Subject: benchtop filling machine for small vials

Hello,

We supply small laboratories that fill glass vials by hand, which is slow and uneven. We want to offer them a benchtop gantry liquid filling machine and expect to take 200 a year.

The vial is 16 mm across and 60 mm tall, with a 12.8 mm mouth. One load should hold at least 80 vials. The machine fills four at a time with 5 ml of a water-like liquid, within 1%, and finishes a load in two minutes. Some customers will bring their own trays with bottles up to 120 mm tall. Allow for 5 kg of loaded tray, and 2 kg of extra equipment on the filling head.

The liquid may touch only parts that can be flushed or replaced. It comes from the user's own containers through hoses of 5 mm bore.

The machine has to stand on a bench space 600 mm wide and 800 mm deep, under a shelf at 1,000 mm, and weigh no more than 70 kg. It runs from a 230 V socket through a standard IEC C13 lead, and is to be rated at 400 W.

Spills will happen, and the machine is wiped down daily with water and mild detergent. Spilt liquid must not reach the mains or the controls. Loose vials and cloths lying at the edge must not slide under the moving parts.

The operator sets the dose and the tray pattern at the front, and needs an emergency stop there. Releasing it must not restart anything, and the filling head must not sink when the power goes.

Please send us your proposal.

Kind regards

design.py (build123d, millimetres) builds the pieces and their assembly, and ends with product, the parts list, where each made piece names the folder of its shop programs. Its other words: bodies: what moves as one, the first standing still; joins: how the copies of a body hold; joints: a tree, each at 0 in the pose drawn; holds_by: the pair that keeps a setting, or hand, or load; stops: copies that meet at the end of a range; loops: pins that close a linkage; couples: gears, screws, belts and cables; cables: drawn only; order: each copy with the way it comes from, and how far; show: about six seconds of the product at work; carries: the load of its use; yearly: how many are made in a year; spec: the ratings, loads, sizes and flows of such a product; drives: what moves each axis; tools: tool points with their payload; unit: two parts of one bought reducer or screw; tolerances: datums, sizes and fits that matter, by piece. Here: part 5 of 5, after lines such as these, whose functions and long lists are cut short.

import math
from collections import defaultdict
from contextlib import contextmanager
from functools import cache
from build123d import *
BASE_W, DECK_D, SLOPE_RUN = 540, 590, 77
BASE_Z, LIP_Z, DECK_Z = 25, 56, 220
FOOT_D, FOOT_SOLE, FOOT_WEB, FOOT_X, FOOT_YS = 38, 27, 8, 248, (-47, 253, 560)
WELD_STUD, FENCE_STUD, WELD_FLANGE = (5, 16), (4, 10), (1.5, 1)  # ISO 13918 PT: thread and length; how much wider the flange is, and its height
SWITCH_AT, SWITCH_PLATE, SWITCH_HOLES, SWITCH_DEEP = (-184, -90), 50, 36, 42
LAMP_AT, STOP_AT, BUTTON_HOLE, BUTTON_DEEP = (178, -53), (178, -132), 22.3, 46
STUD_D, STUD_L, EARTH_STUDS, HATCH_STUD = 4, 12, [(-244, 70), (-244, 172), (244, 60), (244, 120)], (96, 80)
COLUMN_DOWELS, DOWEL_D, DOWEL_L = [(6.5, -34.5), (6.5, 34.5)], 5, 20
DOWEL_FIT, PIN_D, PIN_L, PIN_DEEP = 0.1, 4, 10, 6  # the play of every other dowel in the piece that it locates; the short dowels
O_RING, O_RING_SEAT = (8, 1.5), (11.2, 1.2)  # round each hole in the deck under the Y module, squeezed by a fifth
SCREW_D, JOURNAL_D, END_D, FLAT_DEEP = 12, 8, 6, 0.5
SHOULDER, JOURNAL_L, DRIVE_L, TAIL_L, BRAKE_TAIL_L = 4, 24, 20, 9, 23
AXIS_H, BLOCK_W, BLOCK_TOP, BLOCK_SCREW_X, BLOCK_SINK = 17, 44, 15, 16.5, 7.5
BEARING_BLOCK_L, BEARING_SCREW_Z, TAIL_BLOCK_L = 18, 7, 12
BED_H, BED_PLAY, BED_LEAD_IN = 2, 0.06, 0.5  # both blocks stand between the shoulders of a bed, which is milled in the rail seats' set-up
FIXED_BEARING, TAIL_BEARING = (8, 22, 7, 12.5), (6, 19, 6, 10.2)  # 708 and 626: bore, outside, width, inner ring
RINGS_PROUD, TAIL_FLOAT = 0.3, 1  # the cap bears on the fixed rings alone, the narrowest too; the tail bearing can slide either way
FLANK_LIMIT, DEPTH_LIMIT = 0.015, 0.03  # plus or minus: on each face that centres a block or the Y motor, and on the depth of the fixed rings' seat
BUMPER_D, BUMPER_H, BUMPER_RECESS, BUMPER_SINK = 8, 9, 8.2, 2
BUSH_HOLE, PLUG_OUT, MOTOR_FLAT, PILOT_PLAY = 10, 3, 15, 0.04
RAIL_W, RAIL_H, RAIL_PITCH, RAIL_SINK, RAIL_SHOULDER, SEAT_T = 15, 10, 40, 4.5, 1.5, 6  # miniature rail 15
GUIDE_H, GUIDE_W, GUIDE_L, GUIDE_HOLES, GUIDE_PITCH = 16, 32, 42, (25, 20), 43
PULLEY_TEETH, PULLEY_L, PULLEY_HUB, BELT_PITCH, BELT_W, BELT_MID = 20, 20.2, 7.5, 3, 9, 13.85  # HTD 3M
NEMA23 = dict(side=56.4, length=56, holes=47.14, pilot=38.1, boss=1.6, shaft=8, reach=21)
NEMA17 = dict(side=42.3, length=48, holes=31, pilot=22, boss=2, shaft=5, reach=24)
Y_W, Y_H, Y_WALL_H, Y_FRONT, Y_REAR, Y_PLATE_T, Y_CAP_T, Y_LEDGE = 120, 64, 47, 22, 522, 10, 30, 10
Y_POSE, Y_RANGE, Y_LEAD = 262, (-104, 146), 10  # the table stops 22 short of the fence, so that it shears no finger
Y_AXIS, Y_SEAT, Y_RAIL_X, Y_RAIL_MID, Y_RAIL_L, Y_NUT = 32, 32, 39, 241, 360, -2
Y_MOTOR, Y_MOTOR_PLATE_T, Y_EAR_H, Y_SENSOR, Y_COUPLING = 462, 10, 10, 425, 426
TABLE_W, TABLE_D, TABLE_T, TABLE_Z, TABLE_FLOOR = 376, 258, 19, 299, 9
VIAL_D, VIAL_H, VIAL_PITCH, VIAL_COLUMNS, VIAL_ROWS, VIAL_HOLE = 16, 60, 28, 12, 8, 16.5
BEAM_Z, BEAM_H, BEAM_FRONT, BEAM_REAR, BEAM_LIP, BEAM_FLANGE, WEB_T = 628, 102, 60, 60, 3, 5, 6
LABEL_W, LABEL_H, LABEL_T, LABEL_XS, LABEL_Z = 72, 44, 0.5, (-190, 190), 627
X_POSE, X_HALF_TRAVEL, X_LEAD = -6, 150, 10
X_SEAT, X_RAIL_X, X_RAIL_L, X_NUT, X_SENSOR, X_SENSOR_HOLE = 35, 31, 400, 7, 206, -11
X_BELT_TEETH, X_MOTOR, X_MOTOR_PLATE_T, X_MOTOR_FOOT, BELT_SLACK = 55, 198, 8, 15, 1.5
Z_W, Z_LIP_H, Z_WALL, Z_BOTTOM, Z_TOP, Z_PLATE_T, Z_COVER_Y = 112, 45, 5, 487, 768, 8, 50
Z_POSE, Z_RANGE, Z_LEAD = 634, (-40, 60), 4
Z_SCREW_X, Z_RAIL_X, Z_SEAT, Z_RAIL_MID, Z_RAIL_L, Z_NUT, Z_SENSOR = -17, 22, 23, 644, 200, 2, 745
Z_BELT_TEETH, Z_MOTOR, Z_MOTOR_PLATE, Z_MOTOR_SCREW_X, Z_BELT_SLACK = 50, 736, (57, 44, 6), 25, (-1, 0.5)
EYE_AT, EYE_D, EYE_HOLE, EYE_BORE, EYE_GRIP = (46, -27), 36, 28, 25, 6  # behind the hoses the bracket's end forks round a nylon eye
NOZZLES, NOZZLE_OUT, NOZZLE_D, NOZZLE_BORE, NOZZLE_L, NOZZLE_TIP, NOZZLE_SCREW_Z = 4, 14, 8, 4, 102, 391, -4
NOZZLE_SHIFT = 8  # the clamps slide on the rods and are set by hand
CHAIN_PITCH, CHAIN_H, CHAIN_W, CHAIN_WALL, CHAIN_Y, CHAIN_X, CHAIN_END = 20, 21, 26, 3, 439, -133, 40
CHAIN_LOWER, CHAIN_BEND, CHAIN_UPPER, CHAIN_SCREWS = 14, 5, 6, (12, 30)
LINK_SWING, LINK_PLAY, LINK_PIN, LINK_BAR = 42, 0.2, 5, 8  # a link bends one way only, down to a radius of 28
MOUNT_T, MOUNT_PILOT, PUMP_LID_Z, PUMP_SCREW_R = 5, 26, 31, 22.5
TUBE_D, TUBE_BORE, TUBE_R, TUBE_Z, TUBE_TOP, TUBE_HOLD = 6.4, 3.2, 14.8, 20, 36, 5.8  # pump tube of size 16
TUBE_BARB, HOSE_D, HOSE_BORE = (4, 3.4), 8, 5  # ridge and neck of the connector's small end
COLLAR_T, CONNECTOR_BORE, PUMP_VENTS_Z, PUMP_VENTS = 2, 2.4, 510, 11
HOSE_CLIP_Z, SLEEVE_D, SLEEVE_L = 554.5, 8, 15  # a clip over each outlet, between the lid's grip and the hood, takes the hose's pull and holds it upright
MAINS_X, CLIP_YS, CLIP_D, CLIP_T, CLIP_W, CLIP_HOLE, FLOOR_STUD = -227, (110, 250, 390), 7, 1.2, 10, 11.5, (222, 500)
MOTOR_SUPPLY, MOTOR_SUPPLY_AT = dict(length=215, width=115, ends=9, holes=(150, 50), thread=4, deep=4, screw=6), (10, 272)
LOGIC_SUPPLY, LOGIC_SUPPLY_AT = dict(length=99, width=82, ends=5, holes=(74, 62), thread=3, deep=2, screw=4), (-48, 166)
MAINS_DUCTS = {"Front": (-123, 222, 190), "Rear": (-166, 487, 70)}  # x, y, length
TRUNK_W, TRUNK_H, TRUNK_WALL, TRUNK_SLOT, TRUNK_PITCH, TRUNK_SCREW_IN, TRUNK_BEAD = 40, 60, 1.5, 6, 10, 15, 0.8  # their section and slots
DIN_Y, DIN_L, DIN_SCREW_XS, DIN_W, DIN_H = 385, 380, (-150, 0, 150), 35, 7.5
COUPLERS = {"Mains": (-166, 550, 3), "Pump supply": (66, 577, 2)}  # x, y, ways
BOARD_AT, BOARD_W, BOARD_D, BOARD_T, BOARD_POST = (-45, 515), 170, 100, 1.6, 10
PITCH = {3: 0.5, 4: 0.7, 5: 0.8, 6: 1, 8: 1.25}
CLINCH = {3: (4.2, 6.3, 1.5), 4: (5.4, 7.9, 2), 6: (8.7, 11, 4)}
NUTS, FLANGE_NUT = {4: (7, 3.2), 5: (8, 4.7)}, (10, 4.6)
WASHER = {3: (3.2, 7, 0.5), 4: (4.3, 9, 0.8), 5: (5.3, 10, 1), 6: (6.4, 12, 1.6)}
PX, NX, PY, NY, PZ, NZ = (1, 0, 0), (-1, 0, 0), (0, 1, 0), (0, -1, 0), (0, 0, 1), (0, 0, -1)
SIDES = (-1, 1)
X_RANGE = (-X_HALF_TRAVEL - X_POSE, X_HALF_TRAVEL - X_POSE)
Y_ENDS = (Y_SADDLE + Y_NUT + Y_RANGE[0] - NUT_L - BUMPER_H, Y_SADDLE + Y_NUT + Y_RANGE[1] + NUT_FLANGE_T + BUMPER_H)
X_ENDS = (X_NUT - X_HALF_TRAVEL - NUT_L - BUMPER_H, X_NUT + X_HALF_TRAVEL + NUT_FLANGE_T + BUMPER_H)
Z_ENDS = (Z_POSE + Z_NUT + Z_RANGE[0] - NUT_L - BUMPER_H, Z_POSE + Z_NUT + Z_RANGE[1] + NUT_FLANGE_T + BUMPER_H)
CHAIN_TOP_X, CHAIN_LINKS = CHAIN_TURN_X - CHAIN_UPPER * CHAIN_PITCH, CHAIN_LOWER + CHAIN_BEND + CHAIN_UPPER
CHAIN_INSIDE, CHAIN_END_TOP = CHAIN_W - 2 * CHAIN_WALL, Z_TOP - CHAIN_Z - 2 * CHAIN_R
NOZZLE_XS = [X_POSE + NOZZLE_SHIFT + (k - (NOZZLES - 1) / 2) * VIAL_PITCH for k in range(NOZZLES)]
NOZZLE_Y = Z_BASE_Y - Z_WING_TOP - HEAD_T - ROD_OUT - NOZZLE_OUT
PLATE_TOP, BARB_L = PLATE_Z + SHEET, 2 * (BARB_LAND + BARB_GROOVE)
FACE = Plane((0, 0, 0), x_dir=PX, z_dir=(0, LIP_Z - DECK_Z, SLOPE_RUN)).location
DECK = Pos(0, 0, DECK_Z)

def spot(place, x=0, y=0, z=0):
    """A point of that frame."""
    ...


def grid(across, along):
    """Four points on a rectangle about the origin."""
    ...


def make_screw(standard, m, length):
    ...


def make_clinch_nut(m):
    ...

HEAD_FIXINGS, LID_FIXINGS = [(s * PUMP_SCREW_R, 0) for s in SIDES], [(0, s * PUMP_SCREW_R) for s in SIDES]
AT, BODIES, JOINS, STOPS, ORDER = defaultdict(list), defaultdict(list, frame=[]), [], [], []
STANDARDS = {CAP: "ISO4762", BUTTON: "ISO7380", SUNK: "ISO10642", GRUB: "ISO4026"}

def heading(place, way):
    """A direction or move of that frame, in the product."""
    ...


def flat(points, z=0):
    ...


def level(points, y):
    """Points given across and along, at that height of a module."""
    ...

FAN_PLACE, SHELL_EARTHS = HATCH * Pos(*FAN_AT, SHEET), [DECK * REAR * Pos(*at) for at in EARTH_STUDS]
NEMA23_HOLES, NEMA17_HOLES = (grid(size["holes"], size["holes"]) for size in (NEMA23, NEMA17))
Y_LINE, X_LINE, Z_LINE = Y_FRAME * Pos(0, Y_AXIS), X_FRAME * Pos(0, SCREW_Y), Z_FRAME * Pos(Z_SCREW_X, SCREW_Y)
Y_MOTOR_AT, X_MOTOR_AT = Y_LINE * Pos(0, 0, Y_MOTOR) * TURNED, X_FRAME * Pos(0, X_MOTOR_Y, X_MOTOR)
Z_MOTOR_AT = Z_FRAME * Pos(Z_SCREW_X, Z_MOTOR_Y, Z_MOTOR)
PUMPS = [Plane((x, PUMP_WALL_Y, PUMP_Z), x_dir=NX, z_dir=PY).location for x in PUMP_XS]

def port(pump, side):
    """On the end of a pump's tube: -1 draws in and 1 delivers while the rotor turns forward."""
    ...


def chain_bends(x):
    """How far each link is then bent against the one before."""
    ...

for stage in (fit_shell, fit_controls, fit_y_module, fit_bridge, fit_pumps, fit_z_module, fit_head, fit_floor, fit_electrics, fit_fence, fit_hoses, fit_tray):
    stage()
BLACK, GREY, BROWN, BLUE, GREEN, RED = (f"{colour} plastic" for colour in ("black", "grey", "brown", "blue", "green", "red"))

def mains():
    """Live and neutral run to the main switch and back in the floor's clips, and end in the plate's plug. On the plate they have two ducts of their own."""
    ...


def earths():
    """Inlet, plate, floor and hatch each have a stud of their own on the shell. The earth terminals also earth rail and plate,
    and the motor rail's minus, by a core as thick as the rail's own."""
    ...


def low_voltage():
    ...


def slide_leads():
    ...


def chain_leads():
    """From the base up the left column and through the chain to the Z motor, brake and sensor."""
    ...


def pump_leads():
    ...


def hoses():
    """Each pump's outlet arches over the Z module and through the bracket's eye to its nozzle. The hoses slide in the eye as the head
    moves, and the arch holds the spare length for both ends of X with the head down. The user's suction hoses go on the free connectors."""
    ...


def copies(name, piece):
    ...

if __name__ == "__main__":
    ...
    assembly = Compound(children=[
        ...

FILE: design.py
        *copies("Cap screw M8x25", make_screw("ISO4762", 8, 25)),  # Cap screw M8x25
        *copies("Clinch nut M3", make_clinch_nut(3)),  # Clinch nut M3
        *copies("Clinch nut M4", make_clinch_nut(4)),  # Clinch nut M4
        *copies("Clinch nut M6", make_clinch_nut(6)),  # Clinch nut M6
        *copies("Countersunk screw M3x8", make_screw("ISO10642", 3, 8)),  # Countersunk screw M3x8
        *copies("Countersunk screw M3x10", make_screw("ISO10642", 3, 10)),  # Countersunk screw M3x10
        *copies("Countersunk screw M4x12", make_screw("ISO10642", 4, 12)),  # Countersunk screw M4x12
        *copies("Set screw M3x3", make_screw("ISO4026", 3, 3)),  # Set screw M3x3
        *copies("Set screw M3x5", make_screw("ISO4026", 3, 5)),  # Set screw M3x5
        *copies("Set screw M4x10", make_screw("ISO4026", 4, 10)),  # Set screw M4x10
        *copies("Set screw M5x8", make_screw("ISO4026", 5, 8)),  # Set screw M5x8
    ])


# ---------------------------------------------------------------- the product

def made(material, finish, *names):
    return {name: {"folder": name.lower().replace(" ", "_"), "material": material, "finish": finish} for name in names}


def bought(what, material, finish, grams, threads=(), **more):
    return {"bought": what, "material": material, "finish": finish, "grams": grams, **({"threads": list(threads)} if threads else {}), **more}


def thread(m, start, way, length, male=False, pitch=None):
    return {"male": male, "d": m, "pitch": pitch or PITCH[m], "from": list(start), "to": list(Vector(start) + Vector(way) * length)}


def slide_set(axis, lead, ends, rail):
    what, length = f"ball screw 12 x {lead}, {ends[1] - ends[0]} between bearings, ends machined to drawing, with flanged nut", ends[1] - ends[0] + 60
    return {f"{axis} ball screw": bought(what, "steel", "steel", round(0.8 * length), [thread(JOURNAL_D, (0, 0, BEARING_BLOCK_L - 2), PZ, 12, True, 1)]),
            f"{axis} ball nut": bought(what, "steel", "steel", 140),
            f"{axis} rail": bought(f"miniature profile rail 15 x {rail}", "steel", "steel", round(1.06 * rail))}


def stepper(name, what, grams, threads=()):
    return {name: bought(what, "steel", "black paint", round(0.75 * grams), threads), f"{name} rotor": bought(what, "steel", "steel", round(0.25 * grams))}


def pulley(bore, flanges="one flange"):
    return bought(f"timing pulley HTD 3M, 20 teeth, {flanges}, bore {bore}", "aluminium", "aluminium", 10,
                  [thread(3, (7, 0, PULLEY_HUB / 2), NX, 7 - bore / 2), thread(3, (0, 7, PULLEY_HUB / 2), NY, 7 - bore / 2)])


def supply_unit(supply, watts, grams):
    holes = [thread(supply["thread"], point, PZ, supply["deep"]) for point in flat(grid(*supply["holes"]))]
    return bought(f"enclosed power supply 230 V to 24 V {watts} W, safety isolated", "aluminium", "aluminium", grams, holes)


def flanks(width, y, z, x=0):
    """Two faces that centre a block or the Y motor's plate, finished in one set-up."""
    return [{"at": [x + s * width / 2, y, z], "place": FLANK_LIMIT} for s in SIDES]


def slide(name, base, moves, at, axis, reach):
    return {"name": name, "type": "slide", "on": base, "moves": moves, "at": list(at), "axis": axis, "range": list(reach)}


def hinge(name, base, place, axis=None, **more):
    return {"name": name, "type": "hinge", "on": base, "moves": name, "at": list(place.position), "axis": axis or heading(place, PZ), **more}


def travel(start, end, seconds, steps=16):
    """The slides ease from one place to the next, and the chain rolls with X."""
    shares = [(1 - math.cos(math.pi * k / steps)) / 2 for k in range(1, steps + 1)]
    poses = [{axis: start[axis] + share * (end[axis] - start[axis]) for axis in end} for share in shares]
    return [{"move": {**pose, **{name: bend - CHAIN_AT_REST[name] for name, bend in chain_bends(pose["x"]).items()}},
             "seconds": seconds / steps, "steady": True} for pose in poses]


def fill(turns):
    """The nozzles dive, the pumps dose, the nozzles rise."""
    return [{"move": {"z": Z_RANGE[0]}, "seconds": 0.5}, {"move": {f"pump {k + 1}": 360 * turns for k in range(NOZZLES)}, "seconds": 0.6, "steady": True},
            {"move": {"z": 0}, "seconds": 0.5}]


NEMA17_THREADS = [thread(3, point, NZ, 4.5) for point in flat(NEMA17_HOLES)]
BUTTON_THREAD = [thread(22, (0, 0, 0), NZ, 16, True, 1)]
SCREEN, SWITCH = "touchscreen 7 inch 24 V 4 W, serial", "rotary main switch 2-pole 230 V 20 A"
STOP_BUTTON, FAN = "emergency stop button 22 mm, normally closed, twist release", "fan 80 x 25, 24 V 2 W"
BRAKE, PUMP, THRUST = "spring-applied brake 24 V 3 W 0.14 N m", "peristaltic pump head, three rollers, brass inserts for its lid", "angular contact ball bearing 708, 8 x 22 x 7, matched in pairs for light preload"
FILTER, CHAIN = "mains filter 230 V 6 A", f"cable chain 15 x 20, pitch {CHAIN_PITCH}, {CHAIN_LINKS} links, with end fittings and their brass inserts"
FIRST_ROW, FIRST_FOUR = (VIAL_ROWS - 1) / 2 * VIAL_PITCH, -(VIAL_COLUMNS - NOZZLES) / 2 * VIAL_PITCH - X_POSE - NOZZLE_SHIFT
Y_BED, Y_BED_Z, Y_EARS_W = Y_AXIS - AXIS_H, Y_POSE - Y_FRONT, 2 * Y_RAIL_X + RAIL_W
CHAIN_AT_REST = chain_bends(0)
STATIONS = [dict.fromkeys("xyz", 0), *({"x": FIRST_FOUR + k * NOZZLES * VIAL_PITCH, "y": FIRST_ROW, "z": 0} for k in range(2))]
FLOWS = [{"of": "water", "bar": 1, "bore": bore - 0.5, "in": list(start), "out": list(end)} for pump, x in zip(PUMPS, NOZZLE_XS) for bore, (start, end) in
         ((CONNECTOR_BORE, [spot(port(pump, s), z=COLLAR_T + BARB_L - 2) for s in SIDES]), (NOZZLE_BORE, [(x, NOZZLE_Y, NOZZLE_TIP + z) for z in (NOZZLE_L - 2, 2)]))]

product = {
    "name": "Benchtop four-nozzle gantry liquid filling machine",
    "yearly": 200,
    "pieces": {
        **made("stainless steel 304", "brushed stainless steel", "Base shell", "Left side", "Right side", "Floor", "Hatch", "Drip shield", "Guard post",
               "Left cladding", "Right cladding", "Column cap", "Duct cover", "Pump cover", "Pump tray", "Hood", "Hose bracket", "Home flag"),
        **made("aluminium 6063-T6", "anodised aluminium", "Y body", "Y cover", "Beam", "X cover", "Z body", "Z cover", "Motor box"),
        **made("aluminium 6061-T6", "anodised aluminium", "Left column", "Right column", "Bearing block", "Tail block", "Nut block", "X nut block",
               "Y front plate", "Y rear cap", "Y motor plate", "Y carriage", "Cheek", "Table", "Tray base", "X carriage", "X motor plate",
               "Z bottom plate", "Z top plate", "Z motor plate", "Z carriage", "Box lid", "Head plate"),
        **made("aluminium 6061-T6", "aluminium", "Subplate", "Driver bar", "Bearing cap"),
        **made("aluminium 6061-T6", "black anodised", "Rod block", "Nozzle clamp"),
        **made("stainless steel 303", "stainless steel", "Nozzle rod", "Tray post"),
        **made("stainless steel 316", "stainless steel", "Nozzle"),
        **made("galvanised steel DX51D", "zinc steel", "Electrical plate"),
        **made("acetal (POM)", "white plastic", "Runner"),
        **made("PC", "clear", "Side guard", "End guard"),
        **made("acrylic", "clear", "Tray top"),
        **made("FR4", "green plastic", "Interface board"),
        **{name: {"bought": name.replace(kind, standard), "finish": "stainless steel"}
           for name in AT for kind, standard in STANDARDS.items() if name.startswith(kind)},
        # What is pressed into stainless sheet is of the hardened stainless kind
        **{f"Clinch nut M{m}": {"bought": f"CLINCH M{m}", "finish": "stainless steel"} for m in CLINCH},
        "Standoff M3": {"bought": f"STANDOFF M3x{BOARD_POST}"},
        **{name: bought(f"weld stud M{m} x {length}, ISO 13918 PT, A2-50", "stainless steel 304", "stainless steel", grams, [thread(m, (0, 0, 2), PZ, length - 2, True)])
           for name, (m, length), grams in (("Weld stud", WELD_STUD, 2.1), ("Fence stud", FENCE_STUD, 0.9))},
        "Stud": {"bought": f"STUD M{STUD_D}x{STUD_L}", "finish": "stainless steel"},
        **{f"Nut M{m}": {"bought": f"ISO4032 M{m}", "finish": "stainless steel"} for m in NUTS},
        "Flange nut M4": bought("serrated flange nut DIN 6923 M4, A2", "stainless steel 304", "stainless steel", 1.5, [thread(4, (0, 0, 0), PZ, FLANGE_NUT[1])]),
        "Locking nut M4": {"bought": "ISO10511 M4", "finish": "stainless steel"},
        **{f"Washer M{m}": {"bought": f"ISO7089 M{m}", "finish": "stainless steel"} for m in WASHER},
        "Dowel": {"bought": f"ISO2338 {DOWEL_D}x{DOWEL_L}"},
        "Short dowel": {"bought": f"ISO2338 {PIN_D}x{PIN_L}"},
        "O-ring": {"bought": f"ORING {O_RING[0]}x{O_RING[1]}", "material": "rubber EPDM"},
        "Label plate": bought(f"self-adhesive aluminium warning plate {LABEL_W} x {LABEL_H}", "aluminium", "aluminium", 4),
        "Shaft clip": {"bought": "DIN6799 5"},
        "Bumper": {"bought": f"FOOT {BUMPER_D}x{BUMPER_H + BUMPER_SINK}"},  # a self-adhesive buffer, in a recess
        "Tail bearing inner ring": {"bought": "BEARING 626"},
        "Tail bearing outer ring": {"bought": "BEARING 626"},
        "Fixed bearing inner ring": bought(THRUST, "steel", "steel", 4),
        "Fixed bearing outer ring": bought(THRUST, "steel", "steel", 8),
        "Lock nut": bought("self-locking bearing nut M8 x 1", "steel", "blackened steel", 5, [thread(JOURNAL_D, (0, 0, 0), PZ, 8, pitch=1)]),
        **slide_set("Y", Y_LEAD, Y_ENDS, Y_RAIL_L), **slide_set("X", X_LEAD, X_ENDS, X_RAIL_L), **slide_set("Z", Z_LEAD, Z_ENDS, Z_RAIL_L),
        "Rail block": bought("miniature profile rail block 15, with end seals", "steel", "steel", 59,
                             [thread(3, point, NY, 4) for point in level(grid(*GUIDE_HOLES), GUIDE_H)]),
        **stepper("Axis motor", "stepper motor NEMA 23, 1.2 N m, 2.8 A", 700),
        **stepper("Z motor", "stepper motor NEMA 17, 0.55 N m, 1.7 A", 380, NEMA17_THREADS),
        **stepper("Pump motor", "stepper motor NEMA 17, 0.55 N m, 1.7 A", 380, NEMA17_THREADS),
        "Coupling": bought("jaw coupling 20 x 25, clamp hubs 6 and 8, 3 N m", "aluminium", "aluminium", 17),
        "Screw pulley": pulley(END_D, "two flanges"), "X motor pulley": pulley(NEMA23["shaft"]), "Z motor pulley": pulley(NEMA17["shaft"]),
        "X belt": bought(f"timing belt HTD {X_BELT_TEETH * BELT_PITCH}-3M-{BELT_W}", "rubber", "black rubber", 4),
        "Z belt": bought(f"timing belt HTD {Z_BELT_TEETH * BELT_PITCH}-3M-{BELT_W}", "rubber", "black rubber", 4),
        "Brake": bought(BRAKE, "steel", "blackened steel", 75), "Brake disc": bought(BRAKE, "steel", "steel", 10),
        "Home sensor": bought("slotted optical sensor 24 V, NPN", "PC", BLACK, 4),
        "Motor plug": bought("keyed plug, four ways, 3 A", "PA6", "white plastic", 1),
        "Cable bush": bought(f"snap bush for a {BUSH_HOLE} mm hole", "PA6", BLACK, 1),
        "Chain link": bought(CHAIN, "PA6", BLACK, 4.4), "Chain anchor": bought(CHAIN, "PA6", BLACK, 10),
        "Chain end": bought(CHAIN, "PA6", BLACK, 12, [thread(4, (-x, 0, CHAIN_END_TOP), NZ, 6) for x in CHAIN_SCREWS]),
        "Chain tie": bought("cable tie 2.5 x 100", "PA6", BLACK, 0.3, flexible=True),
        "Hose tie": bought("cable tie 2.5 x 100", "PA6", "white plastic", 0.3, flexible=True),
        "Cable clip": bought(f"nylon P-clip {CLIP_D} mm, 10 wide, M4", "PA6", BLACK, 0.7, flexible=True),
        "Hose clip": bought(f"nylon P-clip {HOSE_D} mm, 10 wide, M4", "PA6", "white plastic", 0.8, flexible=True),
        "Clip spacer": bought(f"spacer sleeve for M4, {SLEEVE_D} x {SLEEVE_L}", "aluminium", "aluminium", 1.5),
        "Hose bush": bought(f"snap bush for a {EYE_HOLE} mm hole, bore {EYE_BORE}", "PA6", "white plastic", 1.2),
        "Hose connector": bought(f"barbed reducing connector, {TUBE_BORE} mm tube to {HOSE_BORE} mm hose", "PP", "white plastic", 0.3),
        "Pump mount": bought("NEMA 17 mounting plate of the pump head", "aluminium", "aluminium", 26, [thread(3, point, NZ, MOUNT_T) for point in flat(HEAD_FIXINGS, MOUNT_T)]),
        "Pump head": bought(PUMP, "PA6", GREY, 35, [thread(3, point, NZ, 8) for point in flat(LID_FIXINGS, PUMP_LID_Z)]),
        "Pump rotor": bought(PUMP, "POM", "white plastic", 15),
        "Pump lid": bought("lid of the pump head", "PA6", GREY, 20),
        "Thumb screw": bought("knurled thumb screw DIN 653 M3 x 16", "stainless steel", "stainless steel", 3, [thread(3, (0, 0, 0), NZ, 16, True)]),
        "Pump tube": bought(f"silicone pump tube {TUBE_BORE} x {TUBE_D}", "silicone", "clear", 3.3, tube=TUBE_D),
        "Vial": bought(f"glass vial {VIAL_D} x {VIAL_H}", "glass", "clear", 6, prop=True),
        "Touchscreen": bought(SCREEN, "ABS", "#343b48 plastic", 450), "Screen glass": bought(SCREEN, "glass", "#7c8088 plastic", 60),
        "Screen clamp": bought("panel clip with its screw", "steel", "zinc steel", 5),
        "Switch plate": bought(SWITCH, "PC", "#f2cf1d plastic", 25, [thread(4, point, PZ, 8.5) for point in flat(grid(SWITCH_HOLES, SWITCH_HOLES))]),
        "Switch knob": bought(SWITCH, "PC", "#d01f26 plastic", 15), "Switch body": bought(SWITCH, "PA6", BLACK, 80),
        "Status lamp": bought("signal lamp 22 mm, LED 24 V 0.5 W", "PC", "#7a1018 plastic", 20, BUTTON_THREAD),
        "Stop body": bought(STOP_BUTTON, "zinc", "chrome", 45, BUTTON_THREAD), "Stop head": bought(STOP_BUTTON, "PC", "#e8404a plastic", 15),
        "Button nut": bought("panel nut M22 x 1", "PA6", BLACK, 2, [thread(22, (0, 0, 0), NZ, 6, pitch=1)]),
        "Mains inlet": bought("mains inlet IEC C14 with slow fuse 230 V 5 A", "PA6", BLACK, 20),
        "Inlet boot": bought("insulating boot for a fused IEC C14 inlet", "rubber", "black rubber", 10),
        "Earth lug": bought("ring terminal M4", "copper", "tin", 1),
        "Toothed washer": bought("toothed lock washer DIN 6797 M4", "steel", "zinc steel", 0.2),
        "Fan frame": bought(FAN, "PBT", BLACK, 55), "Fan rotor": bought(FAN, "PBT", BLACK, 25),
        "Motor supply": supply_unit(MOTOR_SUPPLY, 350, 760), "Logic supply": supply_unit(LOGIC_SUPPLY, 50, 230),
        "Mains filter": bought(FILTER, "steel", "tin", 110), "Filter terminals": bought(FILTER, "PA6", BLACK, 12),
        "Breaker": bought("circuit breaker 2-pole 230 V C6", "PA6", "white plastic", 200),
        "Contactor": bought("contactor 3-pole 25 A, coil 24 V 2.4 W, with two make contacts and a mirror contact, "
                            "protective separation to IEC 60947-1 between poles and control side", "PA6", GREY, 300),
        "Motor relay": bought("rail power relay 25 A at 24 V DC, coil 24 V 1.5 W, with a mirror contact", "PA6", GREY, 110),
        **{f"{name} {part}": bought(f"slotted wiring duct {TRUNK_W} x {TRUNK_H} x {length}, {what}", "PVC", GREY, round(grams * length))
           for name, (_, _, length) in MAINS_DUCTS.items() for part, what, grams in (("mains duct", "base", 0.23), ("duct lid", "snap-on lid", 0.11))},
        "Terminal row": bought("row of nine two-level rail terminals 24 A, bridged, with a 6.3 A fuse in each outlet", "PA6", GREY, 140),
        "Earth terminals": bought("three bridged earth terminals that clamp on the rail", "PA6", GREEN, 45),
        "Controller": bought("programmable controller 24 V 6 W, seven pulse outputs, NPN outputs, inputs for NPN with one common at +24 V", "ABS", GREY, 450),
        **{f"{name} {half}": bought(f"keyed {half} with latch, {ways} ways, 250 V 16 A", "PA6", GREEN, 5 * ways) for name, (_, _, ways) in COUPLERS.items() for half in ("socket", "plug")},
        "Top-hat rail": bought(f"top-hat rail 35 x 7.5 x {DIN_L}", "steel", "zinc steel", 125),
        "Axis driver": bought("stepper driver 24 V 4.2 A, with plug-in terminals", "aluminium", "black paint", 230),
        "Pump driver": bought("stepper driver 24 V 2.2 A", "aluminium", "black paint", 90),
        "Foot": bought(f"rubber foot {FOOT_D} x {BASE_Z}", "rubber", "black rubber", 25),
        **{name: bought("rubber grommet, blind, for a 20 mm hole, 1.5 mm panel", "rubber", "black rubber", 2) for name in ("Sensor grommet", "Motor grommet")},
        "Box grommet": bought("rubber grommet for a 20 mm hole in a 2 mm wall", "rubber", "black rubber", 2),
    },
    "tolerances": {
        "Y body": {"datums": [[0, Y_BED, Y_BED_Z], [-BLOCK_W / 2, Y_BED + BED_H / 2, Y_BED_Z]],
                   "features": flanks(BLOCK_W, Y_BED + BED_H / 2, Y_BED_Z) + flanks(Y_EARS_W, Y_SEAT + RAIL_SHOULDER / 2, Y_BED_Z)},
        "Beam": {"features": flanks(BLOCK_W, WEB_T + BED_H / 2, 0)},
        "Z body": {"features": flanks(BLOCK_W, WEB_T + BED_H / 2, Z_POSE - Z_BOTTOM, Z_SCREW_X)},
        "Y motor plate": {"features": flanks(Y_EARS_W - BED_PLAY, Y_EAR_H / 2, Y_MOTOR_PLATE_T / 2)},
        "Tail block": {"features": flanks(BLOCK_W - BED_PLAY, 0, -TAIL_BLOCK_L / 2)},
        "Bearing block": {"datums": [[BLOCK_SCREW_X, 0, BEARING_BLOCK_L - RINGS_PROUD], [FIXED_BEARING[1] / 2, 0, BEARING_SCREW_Z], [0, -AXIS_H, BEARING_SCREW_Z]],
                          "features": [*flanks(BLOCK_W - BED_PLAY, 0, BEARING_SCREW_Z), {"at": [FIXED_BEARING[1] / 2 - 1, 0, SHOULDER], "place": DEPTH_LIMIT}]},
    },
    "bodies": {**BODIES, "frame": []},
    "joins": JOINS,
    "joints": [
        slide("y", "frame", "table", Y_LINE.position, PY, Y_RANGE),
        slide("x", "frame", "carriage", X_LINE.position, PX, X_RANGE),
        slide("z", "carriage", "head", spot(Z_LINE, 0, 0, Z_POSE), PZ, Z_RANGE),
        hinge("y screw", "frame", Y_LINE * Pos(0, 0, Y_ENDS[1])),
        hinge("x screw", "frame", X_LINE * Pos(0, 0, X_ENDS[1]), PX), hinge("x rotor", "frame", X_MOTOR_AT, PX),
        hinge("z screw", "carriage", Z_LINE * Pos(0, 0, Z_ENDS[1])), hinge("z rotor", "carriage", Z_MOTOR_AT),
        *[hinge(f"pump {k}", "frame", pump) for k, pump in enumerate(PUMPS, 1)],
        *[hinge(name, base, place, NY, range=[-bend, LINK_SWING - bend], limp=True)
          for (name, bend), base, place in zip(CHAIN_AT_REST.items(), ["frame", *CHAIN_AT_REST], AT["Chain link"])],
        hinge("fan rotor", "frame", FAN_PLACE),
        hinge("switch knob", "frame", DECK * FACE * Pos(*SWITCH_AT), range=[0, 90], holds_by=["Switch knob-1", "Switch body-1"]),
        {**slide("stop", "frame", "stop head", spot(DECK * FACE, *STOP_AT), heading(FACE, NZ), (0, 4)), "holds_by": ["Stop head-1", "Stop body-1"]},
    ],
    "stops": STOPS,
    "loops": [{"between": [f"link {CHAIN_LINKS}", "carriage"], "at": list(AT["Chain end"][0].position), "axis": NY}],
    "couples": [
        *[{"follows": f"{axis} screw", "drive": axis, "ratio": -360 / lead, "between": [f"{axis.upper()} ball screw-1", f"{axis.upper()} ball nut-1"], "unit": True}
          for axis, lead in (("y", Y_LEAD), ("x", X_LEAD), ("z", Z_LEAD))],
        {"follows": "x rotor", "drive": "x screw", "between": ["X motor pulley-1", "Screw pulley-1"], "belt": "X belt-1"},
        {"follows": "z rotor", "drive": "z screw", "between": ["Z motor pulley-1", "Screw pulley-2"], "belt": "Z belt-1"},
    ],
    # Peak is half of a motor's holding torque; rated is what it gives at top speed.
    "drives": [
        {"joint": "y", "by": ["Axis motor-1", "Axis motor rotor-1"], "rated": 225, "peak": 340, "speed": 200},
        {"joint": "x", "by": ["Axis motor-2", "Axis motor rotor-2"], "rated": 225, "peak": 340, "speed": 200},
        {"joint": "z", "by": ["Z motor-1", "Z motor rotor-1"], "rated": 200, "peak": 390, "speed": 100, "brake": True},
        *[{"joint": f"pump {k}", "by": [f"Pump motor-{k}", f"Pump motor rotor-{k}"], "rated": 0.22, "peak": 0.27, "speed": 1800} for k in range(1, NOZZLES + 1)],
    ],
    "tools": [{"on": "Head plate-1", "at": [X_POSE + NOZZLE_SHIFT, NOZZLE_Y, NOZZLE_TIP], "payload_kg": 2},
              {"on": "Table-1", "at": [0, Y_POSE, TABLE_Z + TABLE_FLOOR], "payload_kg": 5}],
    # Mains, 230 V, 4 A at most: fused inlet, main switch, the plate's plug, breaker, filter, logic supply, and two poles of the contactor to the motor supply.
    #   Its cores keep to the left, in the floor's clips and in two lidded ducts, 15 or more from every 24 V lead; a boot covers the inlet's tabs.
    # Earth: from the inlet to the shell; from the shell to floor and hatch, and through the plug's leading pin to the plate and both supplies.
    #   Both 24 V rails are PELV: the motor rail's minus goes to the earth terminals, the logic rail's to the plate by the board's screws.
    # Motor rail, 24 V, 14.6 A, from the 350 W supply through the motor relay, which carries no mains, to the fused terminal row. The supply
    #   starts only when the relay has closed, so it charges the drivers softly; contactor and relay each cut the drives alone.
    #   X and Y motors (2.8 A a phase) and Z motor (1.7 A) each on an axis driver of 4.2 A; X by the right column, Y by a deck grommet,
    #   Z by the left column and the chain. Four pump motors (1.7 A) on pump drivers of 2.2 A, fed through their plug and the right column.
    # Logic rail, 24 V, 2.2 A, from the 50 W supply to the interface board, and from its sockets:
    #   controller 0.25 A, screen 0.17 A, fan 0.08 A, lamp 0.02 A; step and direction lines to all seven drivers;
    #   three home sensors to controller inputs, by their motors' ways; the Z brake, 0.13 A, by the chain.
    #   The stop button lies in series with the coils of contactor and relay (0.16 A together) and the brake: it cuts all drives and sets the brake.
    #   Coils and brake return through the contactor's own make contacts, so they stay off when the button is released, until a reset
    #   on the screen pulses the coils. The controller gives that pulse only if the two mirror contacts, in series, show that all poles have opened.
    #   The controller's one input common is at +24 V, and all five inputs are switched to 0 V: by the sensors, by the mirror contacts,
    #   and by a transistor on the board that follows the stop button.
    #   No two sockets are alike, but for the three plain 24 V outlets of controller, screen and fan.
    # The motors are open-loop steppers and have no encoders. Controller and screen share a serial cable.
    # The first four are hoses of clear food-grade polyurethane, 8 x 5 and 98 Shore A, stiff enough to stand as an arch. The outer two
    #   are cut to 990 and the inner two to 910, for the full travel. Each is pushed over a barb at both ends, clipped over its pump,
    #   and led through the bracket's eye; they are drawn as cables, without their bore
    "cables": hoses() + mains() + earths() + low_voltage() + slide_leads() + chain_leads() + pump_leads(),
    "order": ORDER,
    "show": [
        {"light": True, "seconds": 0.1}, *travel(*STATIONS[:2], 0.9), *fill(2), *travel(*STATIONS[1:], 0.9), *fill(4),
        *travel(STATIONS[-1], {"x": X_RANGE[1], "y": Y_RANGE[0], "z": Z_RANGE[1]}, 1.6),
    ],
    "carries": [{"on": ["Table-1"], "newtons": 50}, {"on": ["Head plate-1"], "newtons": 20}],
    "spec": {"size": [BASE_W, DECK_D + SLOPE_RUN, None], "grams": 54000, "volts": 230, "watts": 400, "flows": FLOWS,
             "mates": [["X motor plate-1", "NEMA 23"], ["Y motor plate-1", "NEMA 23"]]},
}
